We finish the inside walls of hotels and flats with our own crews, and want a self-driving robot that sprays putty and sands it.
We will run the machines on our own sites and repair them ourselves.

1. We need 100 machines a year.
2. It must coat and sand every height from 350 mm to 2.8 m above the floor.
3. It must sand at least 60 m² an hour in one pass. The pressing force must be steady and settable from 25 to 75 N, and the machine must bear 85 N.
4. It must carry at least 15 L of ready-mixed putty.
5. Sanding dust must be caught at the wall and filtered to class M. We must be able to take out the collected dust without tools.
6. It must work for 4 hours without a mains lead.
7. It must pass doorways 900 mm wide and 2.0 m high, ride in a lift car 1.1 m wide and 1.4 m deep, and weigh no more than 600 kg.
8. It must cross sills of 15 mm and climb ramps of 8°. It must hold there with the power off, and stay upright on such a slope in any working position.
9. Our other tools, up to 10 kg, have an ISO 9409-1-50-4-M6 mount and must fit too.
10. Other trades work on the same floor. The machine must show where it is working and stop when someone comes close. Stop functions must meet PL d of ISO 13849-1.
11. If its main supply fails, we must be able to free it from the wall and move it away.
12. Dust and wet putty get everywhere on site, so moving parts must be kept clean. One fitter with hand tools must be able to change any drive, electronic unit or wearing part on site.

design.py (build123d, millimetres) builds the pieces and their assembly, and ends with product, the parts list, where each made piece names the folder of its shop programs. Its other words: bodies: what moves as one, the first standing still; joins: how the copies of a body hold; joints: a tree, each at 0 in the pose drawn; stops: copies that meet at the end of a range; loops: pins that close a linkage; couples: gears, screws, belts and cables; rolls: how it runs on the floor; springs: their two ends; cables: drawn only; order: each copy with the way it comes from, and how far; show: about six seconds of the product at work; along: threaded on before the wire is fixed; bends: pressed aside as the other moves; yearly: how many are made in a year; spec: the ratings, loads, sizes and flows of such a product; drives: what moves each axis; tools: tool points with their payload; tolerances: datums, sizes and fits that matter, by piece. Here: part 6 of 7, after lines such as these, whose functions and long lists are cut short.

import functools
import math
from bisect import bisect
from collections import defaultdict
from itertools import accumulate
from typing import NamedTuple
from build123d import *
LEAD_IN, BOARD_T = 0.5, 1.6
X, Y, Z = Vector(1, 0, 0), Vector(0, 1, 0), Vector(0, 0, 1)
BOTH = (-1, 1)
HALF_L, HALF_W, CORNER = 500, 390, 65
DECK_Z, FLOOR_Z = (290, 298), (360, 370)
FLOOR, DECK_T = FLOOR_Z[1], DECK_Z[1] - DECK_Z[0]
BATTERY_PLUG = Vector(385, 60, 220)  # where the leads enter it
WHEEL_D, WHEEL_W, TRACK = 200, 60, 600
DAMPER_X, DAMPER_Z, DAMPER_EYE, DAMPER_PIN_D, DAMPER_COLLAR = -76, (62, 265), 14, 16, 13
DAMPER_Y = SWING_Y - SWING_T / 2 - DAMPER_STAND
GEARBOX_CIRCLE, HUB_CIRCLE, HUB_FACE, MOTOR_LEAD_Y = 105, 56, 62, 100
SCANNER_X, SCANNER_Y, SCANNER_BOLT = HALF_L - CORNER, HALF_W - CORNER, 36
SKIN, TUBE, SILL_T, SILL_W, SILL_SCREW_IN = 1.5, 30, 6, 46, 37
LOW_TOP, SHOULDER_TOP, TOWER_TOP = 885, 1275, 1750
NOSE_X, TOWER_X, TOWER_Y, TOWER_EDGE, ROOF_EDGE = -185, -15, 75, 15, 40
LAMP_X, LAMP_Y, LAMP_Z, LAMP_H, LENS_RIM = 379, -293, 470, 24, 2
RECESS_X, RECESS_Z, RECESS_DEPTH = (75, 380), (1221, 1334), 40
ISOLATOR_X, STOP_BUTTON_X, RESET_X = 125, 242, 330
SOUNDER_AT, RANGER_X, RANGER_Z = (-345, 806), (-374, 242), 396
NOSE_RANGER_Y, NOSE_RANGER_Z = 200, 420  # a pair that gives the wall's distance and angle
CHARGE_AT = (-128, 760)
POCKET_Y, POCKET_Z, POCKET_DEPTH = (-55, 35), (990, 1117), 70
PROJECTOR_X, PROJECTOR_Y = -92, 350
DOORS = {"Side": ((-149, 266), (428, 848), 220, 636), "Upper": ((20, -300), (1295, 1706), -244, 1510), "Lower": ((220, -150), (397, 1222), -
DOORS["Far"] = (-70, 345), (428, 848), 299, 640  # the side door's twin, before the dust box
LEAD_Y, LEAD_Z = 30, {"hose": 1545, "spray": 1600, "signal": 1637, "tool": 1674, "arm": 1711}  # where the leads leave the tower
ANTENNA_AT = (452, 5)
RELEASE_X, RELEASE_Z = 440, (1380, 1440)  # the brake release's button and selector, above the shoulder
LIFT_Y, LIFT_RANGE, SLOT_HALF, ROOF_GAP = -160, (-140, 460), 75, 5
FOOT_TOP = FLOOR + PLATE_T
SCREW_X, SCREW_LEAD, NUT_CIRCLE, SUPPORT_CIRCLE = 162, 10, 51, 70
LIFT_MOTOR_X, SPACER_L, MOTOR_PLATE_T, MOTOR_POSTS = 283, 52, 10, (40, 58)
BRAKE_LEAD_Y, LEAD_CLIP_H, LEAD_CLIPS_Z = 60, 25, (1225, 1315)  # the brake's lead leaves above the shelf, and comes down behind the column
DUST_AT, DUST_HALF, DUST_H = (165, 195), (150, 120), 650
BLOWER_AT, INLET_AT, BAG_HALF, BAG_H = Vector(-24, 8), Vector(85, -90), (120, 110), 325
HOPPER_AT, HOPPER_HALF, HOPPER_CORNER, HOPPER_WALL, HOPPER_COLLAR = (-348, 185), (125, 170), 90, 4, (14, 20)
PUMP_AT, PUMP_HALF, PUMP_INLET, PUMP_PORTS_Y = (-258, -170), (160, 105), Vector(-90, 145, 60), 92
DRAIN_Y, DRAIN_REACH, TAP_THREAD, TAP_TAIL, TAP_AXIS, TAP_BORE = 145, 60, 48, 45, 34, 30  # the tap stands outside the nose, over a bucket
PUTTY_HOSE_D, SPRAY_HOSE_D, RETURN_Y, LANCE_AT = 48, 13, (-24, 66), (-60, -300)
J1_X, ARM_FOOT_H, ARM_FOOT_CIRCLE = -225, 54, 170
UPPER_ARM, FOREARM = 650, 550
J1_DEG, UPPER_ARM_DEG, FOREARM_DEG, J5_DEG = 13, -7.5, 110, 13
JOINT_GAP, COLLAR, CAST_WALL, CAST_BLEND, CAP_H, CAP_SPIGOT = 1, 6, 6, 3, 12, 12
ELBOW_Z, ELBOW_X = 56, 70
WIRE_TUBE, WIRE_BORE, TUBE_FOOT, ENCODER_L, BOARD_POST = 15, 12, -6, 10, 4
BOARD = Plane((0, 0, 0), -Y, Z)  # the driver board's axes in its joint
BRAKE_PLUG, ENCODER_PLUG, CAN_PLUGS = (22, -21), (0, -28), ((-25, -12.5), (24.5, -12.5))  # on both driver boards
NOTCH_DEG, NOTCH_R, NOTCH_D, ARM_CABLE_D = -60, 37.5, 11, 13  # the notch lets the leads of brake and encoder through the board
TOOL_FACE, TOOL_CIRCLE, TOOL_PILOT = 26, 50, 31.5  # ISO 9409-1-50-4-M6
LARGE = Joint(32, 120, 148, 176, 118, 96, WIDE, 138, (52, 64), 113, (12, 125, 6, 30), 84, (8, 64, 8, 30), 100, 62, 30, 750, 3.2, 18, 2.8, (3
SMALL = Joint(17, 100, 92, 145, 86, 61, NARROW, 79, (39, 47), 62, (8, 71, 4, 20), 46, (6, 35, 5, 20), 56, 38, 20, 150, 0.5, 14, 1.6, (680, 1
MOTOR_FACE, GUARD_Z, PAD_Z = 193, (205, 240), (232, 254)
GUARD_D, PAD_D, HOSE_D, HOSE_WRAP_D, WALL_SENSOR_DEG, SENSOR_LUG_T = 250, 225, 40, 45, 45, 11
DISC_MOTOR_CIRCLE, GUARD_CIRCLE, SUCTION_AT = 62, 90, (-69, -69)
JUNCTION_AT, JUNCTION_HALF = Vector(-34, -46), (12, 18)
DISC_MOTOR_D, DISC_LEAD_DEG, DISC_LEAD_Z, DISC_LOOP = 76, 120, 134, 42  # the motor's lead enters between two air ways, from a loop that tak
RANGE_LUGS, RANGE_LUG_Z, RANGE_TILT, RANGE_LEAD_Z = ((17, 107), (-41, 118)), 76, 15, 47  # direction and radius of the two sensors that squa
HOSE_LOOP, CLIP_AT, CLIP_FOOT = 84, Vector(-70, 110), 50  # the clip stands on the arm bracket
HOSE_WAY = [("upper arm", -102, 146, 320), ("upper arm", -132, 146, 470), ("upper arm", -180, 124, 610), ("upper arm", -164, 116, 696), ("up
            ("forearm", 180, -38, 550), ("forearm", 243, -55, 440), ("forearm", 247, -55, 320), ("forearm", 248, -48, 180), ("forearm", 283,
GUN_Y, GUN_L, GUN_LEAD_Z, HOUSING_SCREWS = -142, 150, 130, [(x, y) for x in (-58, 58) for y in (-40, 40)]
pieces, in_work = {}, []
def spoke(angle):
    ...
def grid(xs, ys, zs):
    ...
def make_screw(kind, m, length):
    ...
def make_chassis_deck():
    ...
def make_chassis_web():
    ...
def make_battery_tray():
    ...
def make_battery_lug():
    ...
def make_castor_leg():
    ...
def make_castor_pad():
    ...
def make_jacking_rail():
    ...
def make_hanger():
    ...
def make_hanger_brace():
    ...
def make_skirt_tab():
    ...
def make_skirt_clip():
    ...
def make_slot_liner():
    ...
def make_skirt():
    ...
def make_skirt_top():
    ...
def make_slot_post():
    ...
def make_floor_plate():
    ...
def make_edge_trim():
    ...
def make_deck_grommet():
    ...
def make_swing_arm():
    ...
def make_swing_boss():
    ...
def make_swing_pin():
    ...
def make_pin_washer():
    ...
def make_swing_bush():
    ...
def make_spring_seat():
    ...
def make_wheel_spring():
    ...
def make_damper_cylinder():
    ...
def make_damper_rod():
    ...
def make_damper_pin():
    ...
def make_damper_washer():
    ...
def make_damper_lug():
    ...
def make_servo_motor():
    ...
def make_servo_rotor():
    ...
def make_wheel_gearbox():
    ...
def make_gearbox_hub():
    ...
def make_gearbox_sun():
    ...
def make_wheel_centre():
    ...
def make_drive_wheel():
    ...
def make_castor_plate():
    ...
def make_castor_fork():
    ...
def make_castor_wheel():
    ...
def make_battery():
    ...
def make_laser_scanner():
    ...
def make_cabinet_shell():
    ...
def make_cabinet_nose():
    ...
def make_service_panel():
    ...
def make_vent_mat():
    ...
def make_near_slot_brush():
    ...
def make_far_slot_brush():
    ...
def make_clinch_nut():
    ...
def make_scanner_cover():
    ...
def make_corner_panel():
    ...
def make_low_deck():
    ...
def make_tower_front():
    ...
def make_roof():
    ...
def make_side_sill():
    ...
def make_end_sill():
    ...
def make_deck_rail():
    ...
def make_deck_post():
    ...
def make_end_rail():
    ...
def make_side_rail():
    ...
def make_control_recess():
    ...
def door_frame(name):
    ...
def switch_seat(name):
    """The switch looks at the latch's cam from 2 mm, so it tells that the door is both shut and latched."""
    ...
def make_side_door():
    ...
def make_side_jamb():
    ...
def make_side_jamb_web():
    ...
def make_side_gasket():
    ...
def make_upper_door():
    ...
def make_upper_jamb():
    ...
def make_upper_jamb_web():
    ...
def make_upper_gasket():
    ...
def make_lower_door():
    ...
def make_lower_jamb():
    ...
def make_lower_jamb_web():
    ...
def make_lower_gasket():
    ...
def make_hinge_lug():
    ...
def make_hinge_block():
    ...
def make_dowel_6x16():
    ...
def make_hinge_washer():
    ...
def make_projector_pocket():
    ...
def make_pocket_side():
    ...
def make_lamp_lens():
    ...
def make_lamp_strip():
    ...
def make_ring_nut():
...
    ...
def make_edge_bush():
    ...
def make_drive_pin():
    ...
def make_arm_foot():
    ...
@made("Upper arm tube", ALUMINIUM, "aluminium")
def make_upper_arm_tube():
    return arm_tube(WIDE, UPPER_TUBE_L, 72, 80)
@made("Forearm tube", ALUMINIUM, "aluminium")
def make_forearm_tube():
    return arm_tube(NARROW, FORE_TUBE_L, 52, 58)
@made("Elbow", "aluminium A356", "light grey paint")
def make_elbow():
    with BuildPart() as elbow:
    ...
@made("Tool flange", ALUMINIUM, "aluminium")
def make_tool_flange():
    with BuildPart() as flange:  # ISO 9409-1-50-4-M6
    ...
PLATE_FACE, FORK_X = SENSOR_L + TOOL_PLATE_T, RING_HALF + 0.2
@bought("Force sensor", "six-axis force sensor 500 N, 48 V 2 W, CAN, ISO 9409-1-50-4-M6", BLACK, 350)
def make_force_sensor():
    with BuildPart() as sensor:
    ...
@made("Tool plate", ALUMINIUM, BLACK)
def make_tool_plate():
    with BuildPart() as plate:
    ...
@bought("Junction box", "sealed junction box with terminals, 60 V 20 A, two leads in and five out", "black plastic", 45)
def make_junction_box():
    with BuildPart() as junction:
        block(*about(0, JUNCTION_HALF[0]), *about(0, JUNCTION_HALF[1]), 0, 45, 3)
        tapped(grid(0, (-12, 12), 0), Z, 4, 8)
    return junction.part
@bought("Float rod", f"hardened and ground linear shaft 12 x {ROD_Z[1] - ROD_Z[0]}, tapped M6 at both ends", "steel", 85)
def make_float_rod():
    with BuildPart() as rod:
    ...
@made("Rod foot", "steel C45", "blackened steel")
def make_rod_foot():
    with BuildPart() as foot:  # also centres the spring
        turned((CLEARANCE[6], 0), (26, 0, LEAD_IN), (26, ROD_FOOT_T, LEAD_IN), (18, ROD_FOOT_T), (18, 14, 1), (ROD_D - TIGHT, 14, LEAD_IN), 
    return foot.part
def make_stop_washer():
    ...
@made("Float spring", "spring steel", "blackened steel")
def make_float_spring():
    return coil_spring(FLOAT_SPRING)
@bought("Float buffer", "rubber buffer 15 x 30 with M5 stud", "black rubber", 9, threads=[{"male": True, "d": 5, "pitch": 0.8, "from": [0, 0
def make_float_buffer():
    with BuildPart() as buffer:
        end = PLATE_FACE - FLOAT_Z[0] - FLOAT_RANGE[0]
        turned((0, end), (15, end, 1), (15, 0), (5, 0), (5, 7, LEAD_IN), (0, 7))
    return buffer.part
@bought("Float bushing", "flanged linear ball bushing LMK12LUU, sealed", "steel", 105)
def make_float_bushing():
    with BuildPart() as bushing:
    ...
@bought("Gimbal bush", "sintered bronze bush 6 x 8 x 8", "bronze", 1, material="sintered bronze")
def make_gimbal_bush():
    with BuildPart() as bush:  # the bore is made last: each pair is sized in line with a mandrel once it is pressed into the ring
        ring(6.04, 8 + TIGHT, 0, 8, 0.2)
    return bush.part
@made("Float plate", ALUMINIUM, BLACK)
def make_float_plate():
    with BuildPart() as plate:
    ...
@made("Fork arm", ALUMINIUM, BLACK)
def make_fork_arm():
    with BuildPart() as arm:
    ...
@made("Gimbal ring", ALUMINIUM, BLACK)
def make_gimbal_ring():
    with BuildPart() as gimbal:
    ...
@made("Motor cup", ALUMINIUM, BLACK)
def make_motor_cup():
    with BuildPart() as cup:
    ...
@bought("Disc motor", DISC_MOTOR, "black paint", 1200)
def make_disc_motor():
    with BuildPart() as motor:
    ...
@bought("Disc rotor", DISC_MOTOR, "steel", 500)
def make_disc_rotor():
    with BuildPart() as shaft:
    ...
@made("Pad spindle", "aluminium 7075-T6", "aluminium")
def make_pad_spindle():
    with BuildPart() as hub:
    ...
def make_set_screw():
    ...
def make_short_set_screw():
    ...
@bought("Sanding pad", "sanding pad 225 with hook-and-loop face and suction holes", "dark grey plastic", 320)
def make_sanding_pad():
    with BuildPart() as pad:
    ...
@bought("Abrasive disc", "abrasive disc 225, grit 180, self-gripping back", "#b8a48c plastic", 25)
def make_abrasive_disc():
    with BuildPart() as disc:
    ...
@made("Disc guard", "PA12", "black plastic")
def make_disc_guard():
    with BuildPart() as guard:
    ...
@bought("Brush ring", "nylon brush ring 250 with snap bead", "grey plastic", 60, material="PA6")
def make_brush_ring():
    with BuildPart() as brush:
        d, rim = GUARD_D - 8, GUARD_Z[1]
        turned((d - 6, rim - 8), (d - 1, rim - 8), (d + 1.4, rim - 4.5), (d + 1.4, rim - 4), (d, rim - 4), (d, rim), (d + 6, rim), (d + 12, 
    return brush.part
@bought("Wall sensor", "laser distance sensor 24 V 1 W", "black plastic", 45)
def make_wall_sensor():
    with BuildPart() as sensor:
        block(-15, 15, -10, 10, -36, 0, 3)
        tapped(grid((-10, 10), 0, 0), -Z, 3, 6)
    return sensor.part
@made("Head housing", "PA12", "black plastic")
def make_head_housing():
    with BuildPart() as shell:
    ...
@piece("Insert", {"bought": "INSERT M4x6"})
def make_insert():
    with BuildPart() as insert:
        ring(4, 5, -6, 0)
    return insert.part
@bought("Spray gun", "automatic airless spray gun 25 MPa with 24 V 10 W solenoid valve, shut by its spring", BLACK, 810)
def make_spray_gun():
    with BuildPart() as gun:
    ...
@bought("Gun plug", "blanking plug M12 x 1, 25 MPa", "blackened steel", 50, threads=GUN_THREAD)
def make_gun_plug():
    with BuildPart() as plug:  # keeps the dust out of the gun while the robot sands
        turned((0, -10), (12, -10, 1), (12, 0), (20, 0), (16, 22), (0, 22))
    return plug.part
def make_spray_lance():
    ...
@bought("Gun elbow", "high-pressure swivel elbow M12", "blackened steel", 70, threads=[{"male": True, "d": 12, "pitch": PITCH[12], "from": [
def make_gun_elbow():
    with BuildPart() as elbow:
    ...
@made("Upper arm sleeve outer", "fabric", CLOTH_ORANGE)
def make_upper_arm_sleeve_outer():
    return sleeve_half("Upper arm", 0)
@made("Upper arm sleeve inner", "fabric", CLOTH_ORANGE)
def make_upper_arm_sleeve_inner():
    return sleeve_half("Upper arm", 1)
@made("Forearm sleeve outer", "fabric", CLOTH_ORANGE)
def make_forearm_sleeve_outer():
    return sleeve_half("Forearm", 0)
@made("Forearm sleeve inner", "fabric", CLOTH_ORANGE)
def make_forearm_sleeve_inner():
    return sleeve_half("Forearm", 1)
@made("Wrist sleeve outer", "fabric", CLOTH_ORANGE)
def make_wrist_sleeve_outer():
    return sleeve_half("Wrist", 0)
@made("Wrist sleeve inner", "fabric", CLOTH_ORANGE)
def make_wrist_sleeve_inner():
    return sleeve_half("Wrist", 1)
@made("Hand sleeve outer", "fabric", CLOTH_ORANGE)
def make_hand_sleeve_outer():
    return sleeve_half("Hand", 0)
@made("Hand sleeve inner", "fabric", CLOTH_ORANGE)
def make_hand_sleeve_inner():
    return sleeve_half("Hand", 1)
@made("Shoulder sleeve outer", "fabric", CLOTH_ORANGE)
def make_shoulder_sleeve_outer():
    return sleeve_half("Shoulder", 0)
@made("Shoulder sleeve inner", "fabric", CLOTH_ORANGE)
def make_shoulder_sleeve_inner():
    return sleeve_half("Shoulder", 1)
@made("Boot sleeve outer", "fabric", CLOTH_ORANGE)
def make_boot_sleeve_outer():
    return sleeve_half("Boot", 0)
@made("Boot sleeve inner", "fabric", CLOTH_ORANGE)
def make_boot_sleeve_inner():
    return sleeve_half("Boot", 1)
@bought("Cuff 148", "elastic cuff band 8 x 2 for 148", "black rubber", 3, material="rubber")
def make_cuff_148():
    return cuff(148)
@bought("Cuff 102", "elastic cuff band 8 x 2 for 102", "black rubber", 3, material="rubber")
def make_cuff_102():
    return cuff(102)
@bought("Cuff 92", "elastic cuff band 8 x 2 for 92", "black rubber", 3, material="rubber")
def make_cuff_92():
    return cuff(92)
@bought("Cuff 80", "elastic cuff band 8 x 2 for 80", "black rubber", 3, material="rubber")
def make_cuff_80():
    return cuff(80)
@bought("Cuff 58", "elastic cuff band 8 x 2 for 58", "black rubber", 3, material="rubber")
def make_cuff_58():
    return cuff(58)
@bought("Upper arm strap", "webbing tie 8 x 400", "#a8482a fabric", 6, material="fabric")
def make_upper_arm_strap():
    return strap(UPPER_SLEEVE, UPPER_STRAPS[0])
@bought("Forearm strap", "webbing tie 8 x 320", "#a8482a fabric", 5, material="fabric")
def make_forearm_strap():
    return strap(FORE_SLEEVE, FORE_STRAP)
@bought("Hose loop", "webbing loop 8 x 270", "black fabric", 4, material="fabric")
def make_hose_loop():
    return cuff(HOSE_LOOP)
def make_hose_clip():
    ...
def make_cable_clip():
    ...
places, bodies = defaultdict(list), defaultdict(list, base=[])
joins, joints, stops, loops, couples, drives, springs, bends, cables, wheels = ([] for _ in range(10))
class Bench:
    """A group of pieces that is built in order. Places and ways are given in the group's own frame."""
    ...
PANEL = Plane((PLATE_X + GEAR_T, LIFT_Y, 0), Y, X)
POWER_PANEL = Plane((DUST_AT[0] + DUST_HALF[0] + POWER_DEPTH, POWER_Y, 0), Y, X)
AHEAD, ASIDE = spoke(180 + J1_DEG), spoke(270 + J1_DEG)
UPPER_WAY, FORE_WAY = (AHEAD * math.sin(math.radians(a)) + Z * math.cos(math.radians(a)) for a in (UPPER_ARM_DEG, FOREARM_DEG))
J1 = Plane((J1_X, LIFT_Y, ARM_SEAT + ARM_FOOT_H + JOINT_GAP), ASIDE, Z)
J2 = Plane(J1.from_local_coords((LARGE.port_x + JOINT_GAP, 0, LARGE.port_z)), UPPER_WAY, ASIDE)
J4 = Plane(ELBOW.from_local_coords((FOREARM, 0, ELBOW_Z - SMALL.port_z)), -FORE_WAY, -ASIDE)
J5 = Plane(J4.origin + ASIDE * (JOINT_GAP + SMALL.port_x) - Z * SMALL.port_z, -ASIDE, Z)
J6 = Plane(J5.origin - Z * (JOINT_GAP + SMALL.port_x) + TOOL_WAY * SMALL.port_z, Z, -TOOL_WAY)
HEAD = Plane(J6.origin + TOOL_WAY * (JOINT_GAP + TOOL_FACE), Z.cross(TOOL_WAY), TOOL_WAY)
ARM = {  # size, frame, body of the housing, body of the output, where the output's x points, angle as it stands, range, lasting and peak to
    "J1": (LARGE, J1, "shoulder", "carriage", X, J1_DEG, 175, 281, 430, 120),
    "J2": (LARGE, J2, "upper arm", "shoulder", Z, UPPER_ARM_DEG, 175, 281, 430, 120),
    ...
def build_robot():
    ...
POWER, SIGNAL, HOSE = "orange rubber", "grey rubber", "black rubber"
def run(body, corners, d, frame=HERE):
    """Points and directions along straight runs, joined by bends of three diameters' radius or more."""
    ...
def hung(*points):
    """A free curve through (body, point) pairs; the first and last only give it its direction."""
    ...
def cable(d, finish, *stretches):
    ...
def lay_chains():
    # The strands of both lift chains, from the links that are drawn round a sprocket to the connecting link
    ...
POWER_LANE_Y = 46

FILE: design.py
def lay_cabinet_harness():
    """Gives the runs from the electrical and power plates to the glands, for the arm and the tool."""
    used = defaultdict(int)

    def socket(name, k=0):
        used[name, k] += 1
        if name == "IO board":
            return PANEL.from_local_coords((IO_AT[0] + IO_PLUGS[k][0], IO_AT[1] + IO_PLUGS[k][1], STANDOFF - GEAR_T + BOARD_T))
        spots, wide, half, deep = UNITS[name]
        return (POWER_PANEL if name in POWER_UNITS else PANEL).from_local_coords((spots[k][0] + (wide - 10) * (0, -1, 1, -0.5, 0.5)[used[name, k] % 5], spots[k][1] - half + 14, deep + 8))

    def out(d, name, k=0):
        """From a socket to a lane of the trunk between the plates."""
        p, used["lane"] = socket(name, k), used["lane"] + 1
        x = max(392 + 6 * (used["lane"] % 3), p.X + 3.3 * d)
        return [p, Vector(x, p.Y, p.Z), Vector(x, POWER_LANE_Y if name in POWER_UNITS else 8 + 6 * (used["lane"] % 7), p.Z)]

    def link(d, finish, a, b):
        p, q = (socket(*end) if isinstance(end, tuple) else socket(end) for end in (a, b))
        x = max(392 + 6 * (len(cables) % 3), p.X + 3.3 * d, q.X + 3.3 * d)
        lane = [(x, POWER_LANE_Y, p.Z), (x, POWER_LANE_Y, q.Z)] * ((p.Y > 0) != (q.Y > 0))
        cable(d, finish, run("base", [p, (x, p.Y, p.Z), *lane, (x, q.Y, q.Z), q], d))

    def lead(d, finish, unit, z, *onward, then=()):
        """Along the trunk to the height z, if one is given, then by the given corners; None keeps a coordinate."""
        corners = out(d, *unit) if isinstance(unit, tuple) else out(d, unit)
        corners[2:] = [corners[2], Vector(corners[2].X, corners[2].Y, z)] if z else []
        for c in onward:
            corners.append(Vector(*(old if new is None else new for old, new in zip(corners[-1], c))))
        if finish:
            cable(d, finish, run("base", corners, d), then)
        return run("base", corners, d)

    _, control_z, control_y, slot = None, sum(RECESS_Z) / 2, RECESS_DEPTH + 18 - HALF_W, (DECK_Z[1] + FLOOR_Z[0]) / 2
    for s in BOTH:
        for unit, finish, d, u, v in (("Main fuse", POWER, 11, -6, -6), ("Terminal block", HOSE, 11, 6, 6), ("Base controller", SIGNAL, 5, 15, -6)):
            x, y = s * (BATTERY_PLUG.X + u), s * v
            down = [(x, y, FLOOR + 45)] if s > 0 else [(BATTERY_PLUG.X + u, 36 + v, FLOOR + 45), (_, _, slot), (300, y, _), (x, _, _)]
            lead(d, finish, unit, 520 if d < 11 else _, *[(_, 45 + 2 * v, 450)] * (d == 11), *down, (_, _, BATTERY_PLUG.Z), (_, s * BATTERY_PLUG.Y, _))
        y = s * MOTOR_LEAD_Y
        lead(9, POWER, ("Servo drive", s > 0), slot + 8, (280, y, _), (0, _, _), (_, _, DECK_Z[0] - 10), then=run(f"{'left' if s < 0 else 'right'} swing arm", [(0, y, 175), (0, y, WHEEL_D / 2 + 54)], 9))
        valve = [(-13, s * v, z) for v, z in ((MOTOR_LEAD_Y, 250), (MOTOR_LEAD_Y, 230), (142, 186), (DAMPER_Y, 186), (DAMPER_Y, DAMPER_Z[1] - 54))]
        lead(4, SIGNAL, "Safety controller", slot - 4, (280, y + 10 * s, _), (-13, _, _), (_, y, DECK_Z[0] - 10), *valve, then=run(f"{'left' if s < 0 else 'right'} damper", grid((DAMPER_X + 45, DAMPER_X + 44), s * DAMPER_Y, DAMPER_Z[1] - 36), 4))
    lead(9, POWER, ("Servo drive", 2), FOOT_TOP + SPACER_L + MOTOR_PLATE_T + 135, (_, LIFT_Y, _), (LIFT_MOTOR_X + 54, _, _))
    lead(4, POWER, ("Servo drive", 2), 1180, (BACK_X + LEAD_CLIP_H, _, _), (_, LIFT_Y + BRAKE_LEAD_Y, _), (_, _, BRAKE_LEAD_Z), (SCREW_X, _, _), (_, LIFT_Y + 35.5, _))
    for unit, x in (("Base controller", ISOLATOR_X), ("Safety controller", STOP_BUTTON_X), ("Safety controller", RESET_X)):
        p, z = socket(unit), control_z + 55
        cable(5, SIGNAL, run("base", [p, (405, p.Y, p.Z), (405, control_y, p.Z), (405, control_y, z), (x, control_y, z), (x, control_y, control_z + 11)], 5))
    link(5, POWER, "Main fuse", "Control fuse")
    link(5, POWER, "Control fuse", "Converter")
    link(5, HOSE, "Converter", "Terminal block")
    link(8, POWER, "Main fuse", "Charge fuse")
    link(8, POWER, "Charge fuse", "Charge relay")
    for a, b in ((("Contactor", 1), "Terminal block"), ("Contactor", ("Contactor", 1)), ("Main fuse", "Contactor")):
        link(11, POWER, a, b)
    for unit in (*(("Servo drive", k) for k in range(3)), "Disc drive", "Arm controller"):
        link(ARM_CABLE_D if unit == "Arm controller" else 8, POWER, "Terminal block", unit)
        link(5, SIGNAL, "Base controller", unit)
        link(4, SIGNAL, "Safety controller", unit)
    link(8, POWER, "Disc drive", "Brake relay")
    for unit in ("Computer", "Router", "Safety controller", "Base controller", ("IO board", 0)):
        link(5, POWER, "Converter", unit)
    for unit in ("Contactor", ("Contactor", 1), "Brake relay", ("IO board", 6), "Base controller"):
        link(5, SIGNAL, "Safety controller", unit)
    for a, b in (("Computer", "Router"), ("Router", "Base controller"), ("Base controller", ("IO board", 1)), ("Base controller", "Charge relay")):
        link(5, SIGNAL, a, b)
    for unit in ("Converter", "Base controller", ("IO board", 5), "Disc drive"):  # the wall sensors' supply and outputs, the gun's valve, the disc's Hall sensors and thermistor
        link(5, POWER if unit == "Converter" else SIGNAL, unit, "Tool terminals")
    link(4, POWER, "Converter", "Rescue battery")
    for k in range(3):
        link(4, POWER, "Release diodes", ("Servo drive", k))
    (button, selector), tail = RELEASE_Z, TOWER_Y - 24
    for unit, z, u, v in (("Rescue battery", button, 0, -5), ("Rescue converter", selector, 5, 5), ("Release diodes", selector, -5, -3), ("Arm controller", selector, -3, 5)):
        lead(4, POWER, unit, z + v - 45, (RELEASE_X + u, v - 25, _), (_, _, z + v), (_, tail, _))
    cable(4, POWER, run("base", [(RELEASE_X + 5, y, z) for y, z in ((tail, button), (tail - 20, button), (tail - 20, selector - 4), (tail, selector - 4))], 4))
    lamp_y, ranger_y, near, far = HALF_W - SKIN - 7, HALF_W - 14, -335, 352
    to_far_rear = (456, _, _), (_, far, _)
    for unit, z, v in (("Safety controller", 455, 12), ("Router", 463, -12)):
        lead(6, SIGNAL, unit, z + 60, (SCANNER_X, v - SCANNER_Y, _), (_, _, FLOOR + 45))
        lead(6, SIGNAL, unit, z + 30, (v - SCANNER_X, _, _), (_, SCANNER_Y, _), (_, _, FLOOR + 45))
    lead(4, SIGNAL, ("IO board", 2), LAMP_Z, (_, -lamp_y, _))
    lead(4, SIGNAL, ("IO board", 2), LAMP_Z, *to_far_rear, (400, _, _), (_, lamp_y, _))
    for s in BOTH:
        lead(4, SIGNAL, ("IO board", 2), LAMP_Z + 20 * s + 20, (-425, _, LAMP_Z), (_, s * lamp_y, _))
        lead(4, SIGNAL, ("IO board", 3), 800, (-40, _, _), (_, s * (PROJECTOR_Y - 30), _), (PROJECTOR_X, s * PROJECTOR_Y, _), (_, _, LOW_TOP))
    for s in BOTH:
        lead(4, SIGNAL, "Base controller", 476, (-455, _, _), (_, s * NOSE_RANGER_Y, _), (_, _, NOSE_RANGER_Z), (14 - HALF_L, _, _))
    lead(4, SIGNAL, "Base controller", 465, (RANGER_X[0] - 51, _, _), (_, -262, _), (RANGER_X[0], -275, RANGER_Z), (_, -ranger_y, _))
    lead(4, SIGNAL, "Base controller", 440, (370, -60, _), (_, near, _), (RANGER_X[1], _, RANGER_Z), (_, -ranger_y, _))
    lead(4, SIGNAL, "Base controller", 450, (-30, _, _), (_, far - 12, _), (-RANGER_X[1], _, RANGER_Z), (_, ranger_y, _))
    lead(4, SIGNAL, "Base controller", RANGER_Z, *to_far_rear, (-RANGER_X[0], _, _), (_, ranger_y, _))
    lead(4, SIGNAL, ("IO board", 4), SOUNDER_AT[1], (-150, _, _), (_, -280, _), (SOUNDER_AT[0], -330, _), (_, 18 - HALF_W, _))
    for unit, finish, d, x, z in (("Charge relay", POWER, 8, -4.5, 0), ("Terminal block", HOSE, 8, 4.5, 0), ("Base controller", SIGNAL, 4, 0, 7)):
        lead(d, finish, unit, CHARGE_AT[1] + z, (CHARGE_AT[0] + x, _, _), (_, HALF_W - 20, _))
    blower = Vector(*DUST_AT, FLOOR + LID_Z + RIM_T + 95) + BLOWER_AT
    for unit, finish, d, v in (("Terminal block", POWER, 9, 0), ("Base controller", SIGNAL, 5, 14)):
        lead(d, finish, unit, 660 + v, (PUMP_AT[0] + 65 + v, _, _), (_, PUMP_AT[1], _), (_, _, FLOOR + 200))
        lead(d, finish, unit, blower.Z + v, (blower.X, _, _), (_, blower.Y - 60, _))
    lead(4, SIGNAL, "Router", 1680, (*ANTENNA_AT, _), (_, _, TOWER_TOP - 14))
    for z in LIMIT_Z:
        lead(4, SIGNAL, ("Servo drive", 2), z - 30, (BACK_X + 38, _, _), (_, LIFT_Y + 75, _), (_, _, z), (BACK_X + 18, _, _))
    for name in DOORS:
        p = door_frame(name).from_local_coords(switch_seat(name) + Vector(0, -5, 10))
        lead(4, SIGNAL, "Safety controller", _ if name == "Upper" else p.Z, *({"Side": [(_, near, _), (p.X, _, _)], "Far": [(456, _, _), (_, far - 22, _), (p.X, _, _)]}.get(name, [(_, p.Y, p.Z)])), tuple(p))
    seat = Vector(HALF_L - POCKET_DEPTH / 2, sum(POCKET_Y) / 2, POCKET_Z[0])
    lead(4, SIGNAL, ("IO board", 3), 700, (455, _, _), (_, 190, _), (_, _, 760), then=run("lower door", [(480, 180, 900), (480, 180, 950), seat - Z * 40, seat], 4))
    return {name: lead(d, None, unit, LEAD_Z[name], (250, LEAD_Y, _), (TOWER_X - 20, _, _)) for name, unit, d in (("arm", "Arm controller", ARM_CABLE_D), ("tool", "Brake relay", 9), ("signal", "Tool terminals", 7))}


def lay_arm_harness(feed):
    """48 V and the signal lead pass from joint to joint, through each hollow shaft and side socket. Both upright lugs of a pole lie on one terminal, so no board carries the next one's current."""
    size = lambda core: BUS_CORE_D if core else SIGNAL_CORE_D

    def arch_over(j, core, side, onto, crest):
        """From the core's lug or plug, over the board and down at the place onto. side: -1 for the shaft, 1 for the side socket."""
        start, top = BOARD.from_local_coords((core * (j.driver.bus_x + 1.5), 3 * side) if core else CAN_PLUGS[side > 0]), j.board_z + BOARD_T
        return [start + Z * top, start + Z * (top + crest), onto + Z * (top + crest)]

    def shaft_side(name, core, beyond):
        """The cores twist along the wire tube, and leave it lying as in the frame beyond."""
        j, face, case, output = ARM[name][:4]
        p, half = CORES[core], face.x_dir.get_signed_angle(beyond.x_dir, face.z_dir) / 2
        straight = lambda body, frame, *zs: run(body, [p + Z * z for z in zs], 0, frame)
        return (run(case, [*arch_over(j, core, -1, p, 19), p + Z * (j.board_z - 12)], size(core), face.location)
                + straight(case, face.location * Rot(0, 0, half), j.board_z / 2, 0)[:1] + straight(output, beyond.location, 2, TUBE_FOOT - 3))

    def socket_side(name, core):
        (j, face, case), p = ARM[name][:3], CORES[core]
        gap = Vector(max(j.driver.flat, j.can / 2) + 3.5, p.Y if core else -6.2)
        ends = [(x, p.Y, j.port_z - p.X) for x in (gap.X, gap.X + 14)]
        return run(case, [*arch_over(j, core, 1, gap, 27 if core else 23), *ends], size(core), face.location)

    def beyond(name, up):
        """The frame at a joint's output that lies as the side socket does which takes it; up is that housing's axis."""
        return Plane(ARM[name][1].origin, -up, ARM[name][1].z_dir)

    backward = lambda points: [[body, at, [-v for v in way]] for body, at, way in points[::-1]]
    loop = [("base", (0, LEAD_Y, LEAD_Z["arm"] + 60)), ("base", (-150, LEAD_Y + 40, LEAD_Z["arm"] - 130)), ("mast", (-170, LEAD_Y + 40, 1180)), ("mast", (-200, -40, 1060))]
    cable(ARM_CABLE_D, HOSE, feed, hung(*loop, *[("carriage", (J1_X, LIFT_Y, ARM_SEAT + z)) for z in (-105, -40, 10, 30)]))
    foot, elbow, flange = beyond("J1", -J1.x_dir), beyond("J3", -FORE_WAY), beyond("J6", -J6.x_dir)
    for core, finish in ((1, POWER), (0, SIGNAL), (-1, HOSE)):
        p, d = CORES[core], size(core)
        cable(d, finish, shaft_side("J1", core, foot), run("carriage", [p - Z * 20, p + Z * (10 - ARM_FOOT_H - JOINT_GAP)], d, foot.location))
        cable(d, finish, socket_side("J2", core), backward(socket_side("J3", core)))
        knee = p - Z * (JOINT_GAP + ELBOW_Z - p.X)
        cable(d, finish, shaft_side("J3", core, elbow), run("forearm", [p - Z * 20, knee, knee + X * 40], d, elbow.location), backward(socket_side("J4", core)))
        for shaft, socket in (("J2", "J1"), ("J4", "J5"), ("J5", "J6")):
            cable(d, finish, shaft_side(shaft, core, beyond(shaft, ARM[socket][1].z_dir)), backward(socket_side(socket, core)))
        cable(d, finish, shaft_side("J6", core, flange), run("tool", [p - Z * 15, p + Z * (4 - TOOL_FACE - JOINT_GAP)], d, flange.location))
    for j, face, case, *_ in ARM.values():
        side, across, top, notch = spoke(j.lead_deg), spoke(j.lead_deg + 90), j.board_z + BOARD_T, BOARD.from_local_coords(spoke(NOTCH_DEG))
        lead = lambda d, corners, end, crest: run(case, [*corners, Vector(corners[-1].X, corners[-1].Y, top + crest), *(BOARD.from_local_coords((*end, top + z)) for z in (crest, 0))], d, face.location)
        for k, end in zip((1, 0, -1), j.driver.phases):
            cable(j.core, POWER, lead(j.core, [side * r + across * (k * j.core) + Z * j.lead_z for r in (j.winding_r, j.can / 2 + 2.65 * j.core)], end, 22))
        up = lambda v, z: notch * (NOTCH_R - 3.2) + Z.cross(notch) * v + Z * z
        cable(1.5, SIGNAL, lead(1.5, [up(0, j.encoder_z - 9) - notch * 2.8] * (j is SMALL) + [up(0, j.encoder_z)], BRAKE_PLUG, 12))
        cable(2, SIGNAL, lead(2, [up(-2, j.encoder_z + 2) - notch * 4.4, up(-2, j.board_z - 3)], ENCODER_PLUG, 13))
        round_can = [spoke(a) * (j.can / 2 + 4) + Z * (j.lead_z + a / 20) for a in (30, 60, 90, 120, 150, 180, 205)]
        winding = [side * r + Z * (j.lead_z + j.core / 2 + 0.6) for r in (j.winding_r, j.can / 2 + 4)]
        cable(1, SIGNAL, lead(1, [*winding, *round_can, *[spoke(205) * (j.can / 2 + 4) + Z * (j.encoder_z + 5)] * (j is not SMALL), up(1.5, j.encoder_z + 5)], BRAKE_PLUG, 10))  # the winding's thermistor


def lay_hoses(feeds):
    """Suction hose, both tool cables and spray hose hang in a loop from the tower, climb the upper arm, and sag from the elbow to the head."""
    shoulder, head, box = J1.from_local_coords(Z * LARGE.port_z), HEAD.from_local_coords, JUNCTION_AT + Z * (PLATE_FACE + 45)
    way = [("base", (-100, LEAD_Y, 1700)), ("base", (-160, 90, 1420)), ("mast", (-160, 200, 1200)), ("mast", (-115, 85, 1085)), *(("carriage", CLIP_AT + Vector(0, LIFT_Y, ARM_SEAT + z)) for z in (-80, -20, 35, 90)), ("shoulder", (-75, -170, 1570))]
    way += [(body, shoulder + AHEAD * a + ASIDE * n + Z * z) for body, a, n, z in HOSE_WAY]
    way.append(("tool", head((-118, -100, 70))))
    inlet, pump = Vector(*DUST_AT, FLOOR + LID_Z + INLET_H) + INLET_AT, Vector(*PUMP_AT, FLOOR)
    inside = run("base", [inlet, inlet + Z * 55, (190, LEAD_Y, 1265), (190, LEAD_Y, LEAD_Z["hose"]), (TOWER_X - 10, LEAD_Y, LEAD_Z["hose"])], HOSE_D)
    free = hung(*way, ("sander", head((*SUCTION_AT, 130))))
    crest = max(range(len(free)), key=lambda k: free[k][1][2])
    cable(HOSE_WRAP_D, "light grey plastic", free[crest - 1:crest + 1])  # spiral wrap, where the hose rides over the elbow
    cable(HOSE_D, HOSE, inside, free, run("sander", [(*SUCTION_AT, GUARD_Z[0] - 45), (*SUCTION_AT, GUARD_Z[0] - 35)], HOSE_D, HEAD.location))

    def beside(gap):
        """The suction hose's way, shifted within its plane and out of it."""
        return [(body, Vector(p) + (Vector(b[1]) - Vector(a[1])).cross(side).normalized() * gap[0] + side * gap[1])
                for a, (body, p), b in zip(way, way[1:], way[2:]) for side in [X if body in ("base", "mast", "carriage", "shoulder") else ASIDE]]

    for name, d, gap, y in (("tool", 9, (13, -26), -6), ("signal", 7, (-10, -25), 5)):
        last = [("tool", head((-125, y - 66, 78))), *(("tool", head(box + Vector(x, y, -8))) for x in (-12, 60))]
        cable(d, HOSE, feeds[name], hung(("base", (20, LEAD_Y, LEAD_Z[name] + 200)), *beside(gap), *last))
    ports = pump + Vector(PUMP_INLET.X, PUMP_PORTS_Y, PUMP_INLET.Z)
    riser = [(-60, ports.Y, ports.Z), (-60, LEAD_Y, ports.Z), (130, LEAD_Y, ports.Z), (130, LEAD_Y, 1150), (130, LEAD_Y + 28, 1300), (130, LEAD_Y + 28, LEAD_Z["spray"])]
    cable(SPRAY_HOSE_D, HOSE, run("base", [ports + X * 50, *riser, *grid((60, TOWER_X - UNION_ENDS[0]), LEAD_Y, LEAD_Z["spray"])], SPRAY_HOSE_D))
    outside = run("base", grid((TOWER_X - UNION_ENDS[1], -70), LEAD_Y, LEAD_Z["spray"]), SPRAY_HOSE_D)
    gun = Vector(0, GUN_Y, PLATE_FACE - 37)
    cable(SPRAY_HOSE_D, HOSE, outside, hung(("base", (20, LEAD_Y, LEAD_Z["spray"] + 200)), *beside((1, -30)), *[("tool", head(gun - X * x - Y * y)) for x, y in ((95, 20), (30, 0), (-60, 20))]))
    cable(PUTTY_HOSE_D, HOSE, run("base", [(HOPPER_AT[0], HOPPER_AT[1] - ELBOW_REACH, ports.Z), pump + PUMP_INLET], PUTTY_HOSE_D))
    cable(PUTTY_HOSE_D, HOSE, run("base", grid((HOPPER_AT[0] - DRAIN_REACH, TAP_TAIL - HALF_L), DRAIN_Y, ports.Z), PUTTY_HOSE_D))
    hook = [(ports.Y, 620), (RETURN_Y[0], 780), (RETURN_Y[0], LOW_TOP + 62), (RETURN_Y[1], LOW_TOP + 62), (RETURN_Y[1], LOW_TOP - 20)]
    cable(SPRAY_HOSE_D, HOSE, run("base", [ports + Z * 50, *((ports.X, y, z) for y, z in hook)], SPRAY_HOSE_D))  # primes the pump, and lets its pressure off into the hopper
    outlet, out = JUNCTION_AT + Vector(0, JUNCTION_HALF[1], RANGE_LEAD_Z), spoke(DISC_LEAD_DEG)
    bow = out * (DISC_MOTOR_D / 2 + DISC_LOOP) + Z * ((outlet.Z + DISC_LEAD_Z) / 2)
    motor = [("tool", outlet, Y), ("tool", (outlet.X, bow.Y - DISC_LOOP, outlet.Z), Y), ("float", bow, Z), ("sander", out * (DISC_MOTOR_D / 2) + Z * DISC_LEAD_Z, -out)]
    b = Bench("", "tool", HEAD.location)
    cable(7, HOSE, [[body, b.point(at), b.way(along)] for body, at, along in motor])  # the disc motor's lead passes behind the float plate, and turns in the housing's free corner
    sensor = [("tool", p) for p in (box + Vector(0, 8, -32), box + Vector(12, 12, -32), (4, -6, 44), (30, 28, 50), (42, 44, 84))] + [("sander", spoke(WALL_SENSOR_DEG) * r + Z * z) for r, z in ((66, 135), (84, 174), (108, 197), (129, 200), (150, 200))]
    valve = [("tool", p) for p in (box + Vector(0, -10, -20), box + Vector(0, -10, 0), (-26, -64, 108), (-8, -78, 127), *((0, y, GUN_LEAD_Z) for y in (-96, GUN_Y + 28, GUN_Y)))]
    rangers = [[("tool", p + Z * RANGE_LEAD_Z) for p in (JUNCTION_AT + Y * v, JUNCTION_AT + Vector(12, v + 2), Vector(0, v - 36), *(spoke(a) * (r - k) for k in (60, 35, 18, 0)))] for (a, r), v in zip(RANGE_LUGS, (6, 1))]
    for lead in (sensor, valve, *rangers):
        cable(4, HOSE, hung(*[(body, head(p)) for body, p in lead]))

def lay_cables():
    lay_chains()
    feeds = lay_cabinet_harness()
    lay_arm_harness(feeds["arm"])
    lay_hoses(feeds)


def reach(ahead, across, up):
    wrist = J5.origin - J1.origin
    target = wrist + Vector(-ahead, across, up)
    out = math.sqrt(target.X ** 2 + target.Y ** 2 - wrist.dot(ASIDE) ** 2)
    rise = (J4.origin - J2.origin).Z + up
    turn = math.degrees(math.atan2(-target.Y, -target.X) - math.atan2(wrist.dot(ASIDE), out)) - J1_DEG
    bend = math.acos((out ** 2 + rise ** 2 - UPPER_ARM ** 2 - FOREARM ** 2) / (2 * UPPER_ARM * FOREARM))
    lean = math.degrees(math.atan2(out, rise) - math.atan2(FOREARM * math.sin(bend), UPPER_ARM + FOREARM * math.cos(bend))) - UPPER_ARM_DEG
    fold = math.degrees(bend) - (FOREARM_DEG - UPPER_ARM_DEG)
    return {name: round(angle, 1) for name, angle in (("J1", turn), ("J2", lean), ("J3", fold), ("J4", lean + fold), ("J5", -turn))}


order = build_robot()
lay_cables()
SCREW_STANDARDS = {"Cap": "ISO4762", "Button": "ISO7380", "Sunk": "ISO10642"}

pieces.update({name: {"bought": f"{SCREW_STANDARDS[name.split()[0]]} {name.split()[2].rstrip(',')}"} for name in places if name not in pieces})

if __name__ == "__main__":
    assembly = Compound(children=[
        *[place * make_chassis_deck() for place in places["Chassis deck"]],  # Chassis deck
        *[place * make_chassis_web() for place in places["Chassis web"]],  # Chassis web
        *[place * make_battery_tray() for place in places["Battery tray"]],  # Battery tray
        *[place * make_skirt_tab() for place in places["Skirt tab"]],  # Skirt tab
        *[place * make_slot_liner() for place in places["Slot liner"]],  # Slot liner
        *[place * make_battery_lug() for place in places["Battery lug"]],  # Battery lug
        *[place * make_skirt_clip() for place in places["Skirt clip"]],  # Skirt clip
        *[place * make_hanger() for place in places["Hanger"]],  # Hanger
        *[place * make_hanger_brace() for place in places["Hanger brace"]],  # Hanger brace
        *[place * make_damper_lug() for place in places["Damper lug"]],  # Damper lug
        *[place * make_castor_leg() for place in places["Castor leg"]],  # Castor leg
        *[place * make_castor_pad() for place in places["Castor pad"]],  # Castor pad
        *[place * make_jacking_rail() for place in places["Jacking rail"]],  # Jacking rail
        *[place * make_deck_grommet() for place in places["Deck grommet"]],  # Deck grommet
        *[place * make_swing_arm() for place in places["Swing arm"]],  # Swing arm
        *[place * make_swing_boss() for place in places["Swing boss"]],  # Swing boss
        *[place * make_swing_bush() for place in places["Swing bush"]],  # Swing bush
        *[place * make_wheel_gearbox() for place in places["Wheel gearbox"]],  # Wheel gearbox
        *[place * make_gearbox_hub() for place in places["Gearbox hub"]],  # Gearbox hub
        *[place * make_gearbox_sun() for place in places["Gearbox sun"]],  # Gearbox sun
        *[place * make_screw("Cap", 6, 20) for place in places["Cap screw M6x20, thread lock"]],  # Cap screw M6x20, thread lock
        *[place * make_servo_motor() for place in places["Servo motor"]],  # Servo motor
        *[place * make_servo_rotor() for place in places["Servo rotor"]],  # Servo rotor
        *[place * make_wheel_centre() for place in places["Wheel centre"]],  # Wheel centre
        *[place * make_drive_wheel() for place in places["Drive wheel"]],  # Drive wheel
        *[place * make_screw("Cap", 8, 20) for place in places["Cap screw M8x20, thread lock"]],  # Cap screw M8x20, thread lock
        *[place * make_spring_seat() for place in places["Spring seat"]],  # Spring seat
        *[place * make_screw("Cap", 8, 30) for place in places["Cap screw M8x30, thread lock"]],  # Cap screw M8x30, thread lock
        *[place * make_damper_pin() for place in places["Damper pin"]],  # Damper pin
        *[place * make_damper_cylinder() for place in places["Damper cylinder"]],  # Damper cylinder
        *[place * make_damper_rod() for place in places["Damper rod"]],  # Damper rod
        *[place * make_damper_washer() for place in places["Damper washer"]],  # Damper washer
        *[place * make_screw("Cap", 10, 40) for place in places["Cap screw M10x40, thread lock"]],  # Cap screw M10x40, thread lock
        *[place * make_screw("Cap", 8, 25) for place in places["Cap screw M8x25, thread lock"]],  # Cap screw M8x25, thread lock
        *[place * make_wheel_spring() for place in places["Wheel spring"]],  # Wheel spring
        *[place * make_swing_pin() for place in places["Swing pin"]],  # Swing pin
        *[place * make_pin_washer() for place in places["Pin washer"]],  # Pin washer
        *[place * make_screw("Cap", 8, 12) for place in places["Cap screw M8x12, thread lock"]],  # Cap screw M8x12, thread lock
        *[place * make_battery() for place in places["Battery"]],  # Battery
        *[place * make_screw("Button", 6, 12) for place in places["Button screw M6x12, thread lock"]],  # Button screw M6x12, thread lock
        *[place * make_castor_plate() for place in places["Castor plate"]],  # Castor plate
        *[place * make_castor_fork() for place in places["Castor fork"]],  # Castor fork
        *[place * make_castor_wheel() for place in places["Castor wheel"]],  # Castor wheel
        *[place * make_screw("Cap", 10, 16) for place in places["Cap screw M10x16, thread lock"]],  # Cap screw M10x16, thread lock
        *[place * make_skirt() for place in places["Skirt"]],  # Skirt
        *[place * make_skirt_top() for place in places["Skirt top"]],  # Skirt top
        *[place * make_slot_post() for place in places["Slot post"]],  # Slot post
        *[place * make_floor_plate() for place in places["Floor plate"]],  # Floor plate
        *[place * make_edge_trim() for place in places["Edge trim"]],  # Edge trim
        *[place * make_screw("Sunk", 8, 80) for place in places["Sunk screw M8x80, thread lock"]],  # Sunk screw M8x80, thread lock
        *[place * make_laser_scanner() for place in places["Laser scanner"]],  # Laser scanner
        *[place * make_screw("Cap", 5, 16) for place in places["Cap screw M5x16, thread lock"]],  # Cap screw M5x16, thread lock
        *[place * make_mast_foot() for place in places["Mast foot"]],  # Mast foot
        *[place * make_mast_upright() for place in places["Mast upright"]],  # Mast upright
        *[place * make_mast_head() for place in places["Mast head"]],  # Mast head
        *[place * make_dowel_6x16() for place in places["Dowel 6x16"]],  # Dowel 6x16
        *[place * make_sprocket_lug() for place in places["Sprocket lug"]],  # Sprocket lug
        *[place * make_sprocket_hub() for place in places["Sprocket hub"]],  # Sprocket hub
        *[place * make_sprocket() for place in places["Sprocket"]],  # Sprocket
        *[place * make_guide_rail() for place in places["Guide rail"]],  # Guide rail
        *[place * make_screw("Cap", 6, 25) for place in places["Cap screw M6x25, thread lock"]],  # Cap screw M6x25, thread lock
        *[place * make_guide_block() for place in places["Guide block"]],  # Guide block
        *[place * make_mast_back() for place in places["Mast back"]],  # Mast back
        *[place * make_screw("Sunk", 4, 12) for place in places["Sunk screw M4x12, thread lock"]],  # Sunk screw M4x12, thread lock
        *[place * make_ball_screw() for place in places["Ball screw"]],  # Ball screw
        *[place * make_ball_nut() for place in places["Ball nut"]],  # Ball nut
        *[place * make_support_plate() for place in places["Support plate"]],  # Support plate
        *[place * make_screw_support() for place in places["Screw support"]],  # Screw support
        *[place * make_support_inner_ring() for place in places["Support inner ring"]],  # Support inner ring
        *[place * make_buffer_post() for place in places["Buffer post"]],  # Buffer post
        *[place * make_screw("Cap", 6, 30) for place in places["Cap screw M6x30, thread lock"]],  # Cap screw M6x30, thread lock
        *[place * make_lift_buffer() for place in places["Lift buffer"]],  # Lift buffer
        *[place * make_screw_lock_nut() for place in places["Screw lock nut"]],  # Screw lock nut
        *[place * make_parallel_key() for place in places["Parallel key"]],  # Parallel key
        *[place * make_screw_pulley() for place in places["Screw pulley"]],  # Screw pulley
        *[place * make_set_screw() for place in places["Set screw"]],  # Set screw
        *[place * make_end_washer() for place in places["End washer"]],  # End washer
        *[place * make_screw("Button", 6, 16) for place in places["Button screw M6x16, thread lock"]],  # Button screw M6x16, thread lock
        *[place * make_column_foot() for place in places["Column foot"]],  # Column foot
        *[place * make_support_post() for place in places["Support post"]],  # Support post
        *[place * make_screw("Cap", 6, 100) for place in places["Cap screw M6x100, thread lock"]],  # Cap screw M6x100, thread lock
        *[place * make_motor_plate() for place in places["Motor plate"]],  # Motor plate
        *[place * make_motor_pulley() for place in places["Motor pulley"]],  # Motor pulley
        *[place * make_short_set_screw() for place in places["Short set screw"]],  # Short set screw
        *[place * make_column_cheek() for place in places["Column cheek"]],  # Column cheek
        *[place * make_screw("Button", 6, 22) for place in places["Button screw M6x22, thread lock"]],  # Button screw M6x22, thread lock
        *[place * make_column_back() for place in places["Column back"]],  # Column back
        *[place * make_fixed_anchor() for place in places["Fixed anchor"]],  # Fixed anchor
        *[place * make_chain_tension_bolt() for place in places["Chain tension bolt"]],  # Chain tension bolt
        *[place * make_chain_nut() for place in places["Chain nut"]],  # Chain nut
        *[place * make_limit_sensor() for place in places["Limit sensor"]],  # Limit sensor
        *[place * make_lead_gland() for place in places["Lead gland"]],  # Lead gland
        *[place * make_lead_clip() for place in places["Lead clip"]],  # Lead clip
        *[place * make_bearing_6004_outer() for place in places["Bearing 6004 outer"]],  # Bearing 6004 outer
        *[place * make_bearing_6004_inner() for place in places["Bearing 6004 inner"]],  # Bearing 6004 inner
        *[place * make_screw_shelf() for place in places["Screw shelf"]],  # Screw shelf
        *[place * make_screw_brake() for place in places["Screw brake"]],  # Screw brake
        *[place * make_screw_brake_disc() for place in places["Screw brake disc"]],  # Screw brake disc
        *[place * make_screw("Cap", 4, 20) for place in places["Cap screw M4x20, thread lock"]],  # Cap screw M4x20, thread lock
        *[place * make_anchor_brush() for place in places["Anchor brush"]],  # Anchor brush
        *[place * make_spacer() for place in places["Spacer"]],  # Spacer
        *[place * make_lift_belt() for place in places["Lift belt"]],  # Lift belt
        *[place * make_screw("Cap", 6, 80) for place in places["Cap screw M6x80, thread lock"]],  # Cap screw M6x80, thread lock
        *[place * make_electrical_plate() for place in places["Electrical plate"]],  # Electrical plate
        *[place * make_standoff() for place in places["Standoff"]],  # Standoff
        *[place * make_io_board() for place in places["IO board"]],  # IO board
        *[place * make_screw("Cap", 3, 10) for place in places["Cap screw M3x10, thread lock"]],  # Cap screw M3x10, thread lock
        *[place * make_computer() for place in places["Computer"]],  # Computer
        *[place * make_screw("Cap", 4, 8) for place in places["Cap screw M4x8, thread lock"]],  # Cap screw M4x8, thread lock
        *[place * make_router() for place in places["Router"]],  # Router
        *[place * make_safety_controller() for place in places["Safety controller"]],  # Safety controller
        *[place * make_converter() for place in places["Converter"]],  # Converter
        *[place * make_base_controller() for place in places["Base controller"]],  # Base controller
        *[place * make_charge_fuse() for place in places["Charge fuse"]],  # Charge fuse
        *[place * make_control_fuse() for place in places["Control fuse"]],  # Control fuse
        *[place * make_rescue_battery() for place in places["Rescue battery"]],  # Rescue battery
        *[place * make_rescue_converter() for place in places["Rescue converter"]],  # Rescue converter
        *[place * make_release_diodes() for place in places["Release diodes"]],  # Release diodes
        *[place * make_tool_terminals() for place in places["Tool terminals"]],  # Tool terminals
        *[place * make_charge_relay() for place in places["Charge relay"]],  # Charge relay
        *[place * make_brake_relay() for place in places["Brake relay"]],  # Brake relay
        *[place * make_servo_drive() for place in places["Servo drive"]],  # Servo drive
        *[place * make_disc_drive() for place in places["Disc drive"]],  # Disc drive
        *[place * make_harness_bracket() for place in places["Harness bracket"]],  # Harness bracket
        *[place * make_screw("Cap", 6, 65) for place in places["Cap screw M6x65, thread lock"]],  # Cap screw M6x65, thread lock
        *[place * make_dust_box_base() for place in places["Dust box base"]],  # Dust box base
        *[place * make_drawer_runner() for place in places["Drawer runner"]],  # Drawer runner
        *[place * make_dust_box_back() for place in places["Dust box back"]],  # Dust box back
        *[place * make_dust_box_front() for place in places["Dust box front"]],  # Dust box front
        *[place * make_dust_box_rim() for place in places["Dust box rim"]],  # Dust box rim
        *[place * make_hatch_frame() for place in places["Hatch frame"]],  # Hatch frame
        *[place * make_power_plate() for place in places["Power plate"]],  # Power plate
        *[place * make_arm_controller() for place in places["Arm controller"]],  # Arm controller
        *[place * make_contactor() for place in places["Contactor"]],  # Contactor
        *[place * make_main_fuse() for place in places["Main fuse"]],  # Main fuse
        *[place * make_terminal_block() for place in places["Terminal block"]],  # Terminal block
        *[place * make_hatch_gasket() for place in places["Hatch gasket"]],  # Hatch gasket
        *[place * make_gasket_spacer() for place in places["Gasket spacer"]],  # Gasket spacer
        *[place * make_dust_lid_gasket() for place in places["Dust lid gasket"]],  # Dust lid gasket
        *[place * make_dust_lid() for place in places["Dust lid"]],  # Dust lid
        *[place * make_dust_inlet() for place in places["Dust inlet"]],  # Dust inlet
        *[place * make_dust_spout() for place in places["Dust spout"]],  # Dust spout
        *[place * make_suction_cuff() for place in places["Suction cuff"]],  # Suction cuff
        *[place * make_blower() for place in places["Blower"]],  # Blower
        *[place * make_screw("Cap", 5, 12) for place in places["Cap screw M5x12, thread lock"]],  # Cap screw M5x12, thread lock
        *[place * make_filter_cartridge() for place in places["Filter cartridge"]],  # Filter cartridge
        *[place * make_dust_drawer() for place in places["Dust drawer"]],  # Dust drawer
        *[place * make_drawer_end() for place in places["Drawer end"]],  # Drawer end
        *[place * make_dust_bag() for place in places["Dust bag"]],  # Dust bag
        *[place * make_dust_hatch() for place in places["Dust hatch"]],  # Dust hatch
        *[place * make_wing_screw() for place in places["Wing screw"]],  # Wing screw
        *[place * make_spray_pump() for place in places["Spray pump"]],  # Spray pump
        *[place * make_putty_cuff() for place in places["Putty cuff"]],  # Putty cuff
        *[place * make_spray_lance() for place in places["Spray lance"]],  # Spray lance
        *[place * make_cabinet_shell() for place in places["Cabinet shell"]],  # Cabinet shell
        *[place * make_side_sill() for place in places["Side sill"]],  # Side sill
        *[place * make_deck_post() for place in places["Deck post"]],  # Deck post
        *[place * make_deck_rail() for place in places["Deck rail"]],  # Deck rail
        *[place * make_cabinet_nose() for place in places["Cabinet nose"]],  # Cabinet nose
        *[place * make_end_sill() for place in places["End sill"]],  # End sill
        *[place * make_scanner_cover() for place in places["Scanner cover"]],  # Scanner cover
        *[place * make_end_rail() for place in places["End rail"]],  # End rail
        *[place * make_side_rail() for place in places["Side rail"]],  # Side rail
        *[place * make_control_recess() for place in places["Control recess"]],  # Control recess
        *[place * make_hinge_lug() for place in places["Hinge lug"]],  # Hinge lug
        *[place * make_side_jamb_web() for place in places["Side jamb web"]],  # Side jamb web
        *[place * make_side_jamb() for place in places["Side jamb"]],  # Side jamb
        *[place * make_upper_jamb_web() for place in places["Upper jamb web"]],  # Upper jamb web
        *[place * make_upper_jamb() for place in places["Upper jamb"]],  # Upper jamb
        *[place * make_lower_jamb_web() for place in places["Lower jamb web"]],  # Lower jamb web
        *[place * make_lower_jamb() for place in places["Lower jamb"]],  # Lower jamb
        *[place * make_low_deck() for place in places["Low deck"]],  # Low deck
        *[place * make_roof() for place in places["Roof"]],  # Roof
        *[place * make_roof_collar() for place in places["Roof collar"]],  # Roof collar
        *[place * make_tower_front() for place in places["Tower front"]],  # Tower front
        *[place * make_corner_panel() for place in places["Corner panel"]],  # Corner panel
        *[place * make_mast_wiper() for place in places["Mast wiper"]],  # Mast wiper
        *[place * make_vent_mat() for place in places["Vent mat"]],  # Vent mat
        *[place * make_lamp_lens() for place in places["Lamp lens"]],  # Lamp lens
        *[place * make_lamp_strip() for place in places["Lamp strip"]],  # Lamp strip
        *[place * make_isolator() for place in places["Isolator"]],  # Isolator
        *[place * make_ring_nut() for place in places["Ring nut"]],  # Ring nut
        *[place * make_stop_button() for place in places["Stop button"]],  # Stop button
        *[place * make_reset_button() for place in places["Reset button"]],  # Reset button
        *[place * make_sounder() for place in places["Sounder"]],  # Sounder
        *[place * make_charge_socket() for place in places["Charge socket"]],  # Charge socket
        *[place * make_cable_gland() for place in places["Cable gland"]],  # Cable gland
        *[place * make_antenna() for place in places["Antenna"]],  # Antenna
        *[place * make_side_ranger() for place in places["Side ranger"]],  # Side ranger
        *[place * make_line_projector() for place in places["Line projector"]],  # Line projector
        *[place * make_projector_lens() for place in places["Projector lens"]],  # Projector lens
        *[place * make_screw("Cap", 5, 8) for place in places["Cap screw M5x8, thread lock"]],  # Cap screw M5x8, thread lock
        *[place * make_hose_grommet() for place in places["Hose grommet"]],  # Hose grommet
        *[place * make_hose_union() for place in places["Hose union"]],  # Hose union
        *[place * make_union_nut() for place in places["Union nut"]],  # Union nut
        *[place * make_release_button() for place in places["Release button"]],  # Release button
        *[place * make_release_selector() for place in places["Release selector"]],  # Release selector
        *[place * make_clinch_nut() for place in places["Clinch nut"]],  # Clinch nut
        *[place * make_side_gasket() for place in places["Side gasket"]],  # Side gasket
        *[place * make_door_switch() for place in places["Door switch"]],  # Door switch
        *[place * make_side_door() for place in places["Side door"]],  # Side door
        *[place * make_hinge_block() for place in places["Hinge block"]],  # Hinge block
        *[place * make_latch_body() for place in places["Latch body"]],  # Latch body
        *[place * make_latch_spindle() for place in places["Latch spindle"]],  # Latch spindle
        *[place * make_hinge_washer() for place in places["Hinge washer"]],  # Hinge washer
        *[place * make_latch_cam() for place in places["Latch cam"]],  # Latch cam
        *[place * make_stop_washer() for place in places["Stop washer"]],  # Stop washer
        *[place * make_screw("Button", 5, 12) for place in places["Button screw M5x12, thread lock"]],  # Button screw M5x12, thread lock
        *[place * make_upper_gasket() for place in places["Upper gasket"]],  # Upper gasket
        *[place * make_upper_door() for place in places["Upper door"]],  # Upper door
        *[place * make_lower_gasket() for place in places["Lower gasket"]],  # Lower gasket
        *[place * make_lower_door() for place in places["Lower door"]],  # Lower door
        *[place * make_projector_pocket() for place in places["Projector pocket"]],  # Projector pocket
        *[place * make_pocket_side() for place in places["Pocket side"]],  # Pocket side
        *[place * make_drain_tap() for place in places["Drain tap"]],  # Drain tap
        *[place * make_tap_plug() for place in places["Tap plug"]],  # Tap plug
        *[place * make_tap_nut() for place in places["Tap nut"]],  # Tap nut
        *[place * make_putty_hopper() for place in places["Putty hopper"]],  # Putty hopper
        *[place * make_outlet_elbow() for place in places["Outlet elbow"]],  # Outlet elbow
        *[place * make_hopper_strainer() for place in places["Hopper strainer"]],  # Hopper strainer
        *[place * make_strainer_foot() for place in places["Strainer foot"]],  # Strainer foot
        *[place * make_hopper_lid() for place in places["Hopper lid"]],  # Hopper lid
        *[place * make_service_panel() for place in places["Service panel"]],  # Service panel
        *[place * make_screw("Button", 5, 6) for place in places["Button screw M5x6, thread lock"]],  # Button screw M5x6, thread lock
        *[place * make_carriage_plate() for place in places["Carriage plate"]],  # Carriage plate
        *[place * make_bracket_gusset() for place in places["Bracket gusset"]],  # Bracket gusset
        *[place * make_carriage_anchor() for place in places["Carriage anchor"]],  # Carriage anchor
        *[place * make_arm_bracket() for place in places["Arm bracket"]],  # Arm bracket
        *[place * make_arm_foot() for place in places["Arm foot"]],  # Arm foot
        *[place * make_screw("Cap", 10, 30) for place in places["Cap screw M10x30, thread lock"]],  # Cap screw M10x30, thread lock
        *[place * make_hose_clip() for place in places["Hose clip"]],  # Hose clip
        *[place * make_cable_clip() for place in places["Cable clip"]],  # Cable clip
        *[place * make_lift_chain() for place in places["Lift chain"]],  # Lift chain
        *[place * make_connecting_link() for place in places["Connecting link"]],  # Connecting link
        *[place * make_mast_hood() for place in places["Mast hood"]],  # Mast hood
        *[place * make_mast_shroud() for place in places["Mast shroud"]],  # Mast shroud
        *[place * make_bracket_brush() for place in places["Bracket brush"]],  # Bracket brush
        *[place * make_cheek_brush() for place in places["Cheek brush"]],  # Cheek brush
        *[place * make_near_slot_brush() for place in places["Near slot brush"]],  # Near slot brush
        *[place * make_far_slot_brush() for place in places["Far slot brush"]],  # Far slot brush
        *[place * make_rotor_shaft_32() for place in places["Rotor shaft 32"]],  # Rotor shaft 32
        *[place * make_rotor_32() for place in places["Rotor 32"]],  # Rotor 32
        *[place * make_bearing_6805_inner() for place in places["Bearing 6805 inner"]],  # Bearing 6805 inner
        *[place * make_bearing_6805_outer() for place in places["Bearing 6805 outer"]],  # Bearing 6805 outer
        *[place * make_drive_pin() for place in places["Drive pin"]],  # Drive pin
        *[place * make_motor_can_32() for place in places["Motor can 32"]],  # Motor can 32
        *[place * make_stator_32() for place in places["Stator 32"]],  # Stator 32
        *[place * make_wave_washer() for place in places["Wave washer"]],  # Wave washer
        *[place * make_bearing_shield_32() for place in places["Bearing shield 32"]],  # Bearing shield 32
        *[place * make_reducer_32() for place in places["Reducer 32"]],  # Reducer 32
        *[place * make_flexspline_32() for place in places["Flexspline 32"]],  # Flexspline 32
        *[place * make_wave_generator_32() for place in places["Wave generator 32"]],  # Wave generator 32
        *[place * make_brake_32() for place in places["Brake 32"]],  # Brake 32
        *[place * make_brake_disc_32() for place in places["Brake disc 32"]],  # Brake disc 32
        *[place * make_screw("Cap", 3, 16) for place in places["Cap screw M3x16, thread lock"]],  # Cap screw M3x16, thread lock
        *[place * make_housing_32() for place in places["Housing 32"]],  # Housing 32
        *[place * make_lip_seal_32() for place in places["Lip seal 32"]],  # Lip seal 32
        *[place * make_output_flange_32() for place in places["Output flange 32"]],  # Output flange 32
        *[place * make_wire_tube_32() for place in places["Wire tube 32"]],  # Wire tube 32
        *[place * make_edge_bush() for place in places["Edge bush"]],  # Edge bush
        *[place * make_bearing_6702_inner() for place in places["Bearing 6702 inner"]],  # Bearing 6702 inner
        *[place * make_bearing_6702_outer() for place in places["Bearing 6702 outer"]],  # Bearing 6702 outer
        *[place * make_encoder_head() for place in places["Encoder head"]],  # Encoder head
        *[place * make_motor_encoder_ring() for place in places["Motor encoder ring"]],  # Motor encoder ring
        *[place * make_output_encoder_ring() for place in places["Output encoder ring"]],  # Output encoder ring
        *[place * make_screw("Cap", 3, 12) for place in places["Cap screw M3x12, thread lock"]],  # Cap screw M3x12, thread lock
        *[place * make_driver_board() for place in places["Driver board"]],  # Driver board
        *[place * make_screw("Cap", 3, 8) for place in places["Cap screw M3x8, thread lock"]],  # Cap screw M3x8, thread lock
        *[place * make_core_grommet() for place in places["Core grommet"]],  # Core grommet
        *[place * make_joint_cap_32() for place in places["Joint cap 32"]],  # Joint cap 32
        *[place * make_cap_ring_32() for place in places["Cap ring 32"]],  # Cap ring 32
        *[place * make_heat_bridge() for place in places["Heat bridge"]],  # Heat bridge
        *[place * make_thermal_pad() for place in places["Thermal pad"]],  # Thermal pad
        *[place * make_screw("Sunk", 3, 8) for place in places["Sunk screw M3x8, thread lock"]],  # Sunk screw M3x8, thread lock
        *[place * make_screw("Sunk", 6, 16) for place in places["Sunk screw M6x16, thread lock"]],  # Sunk screw M6x16, thread lock
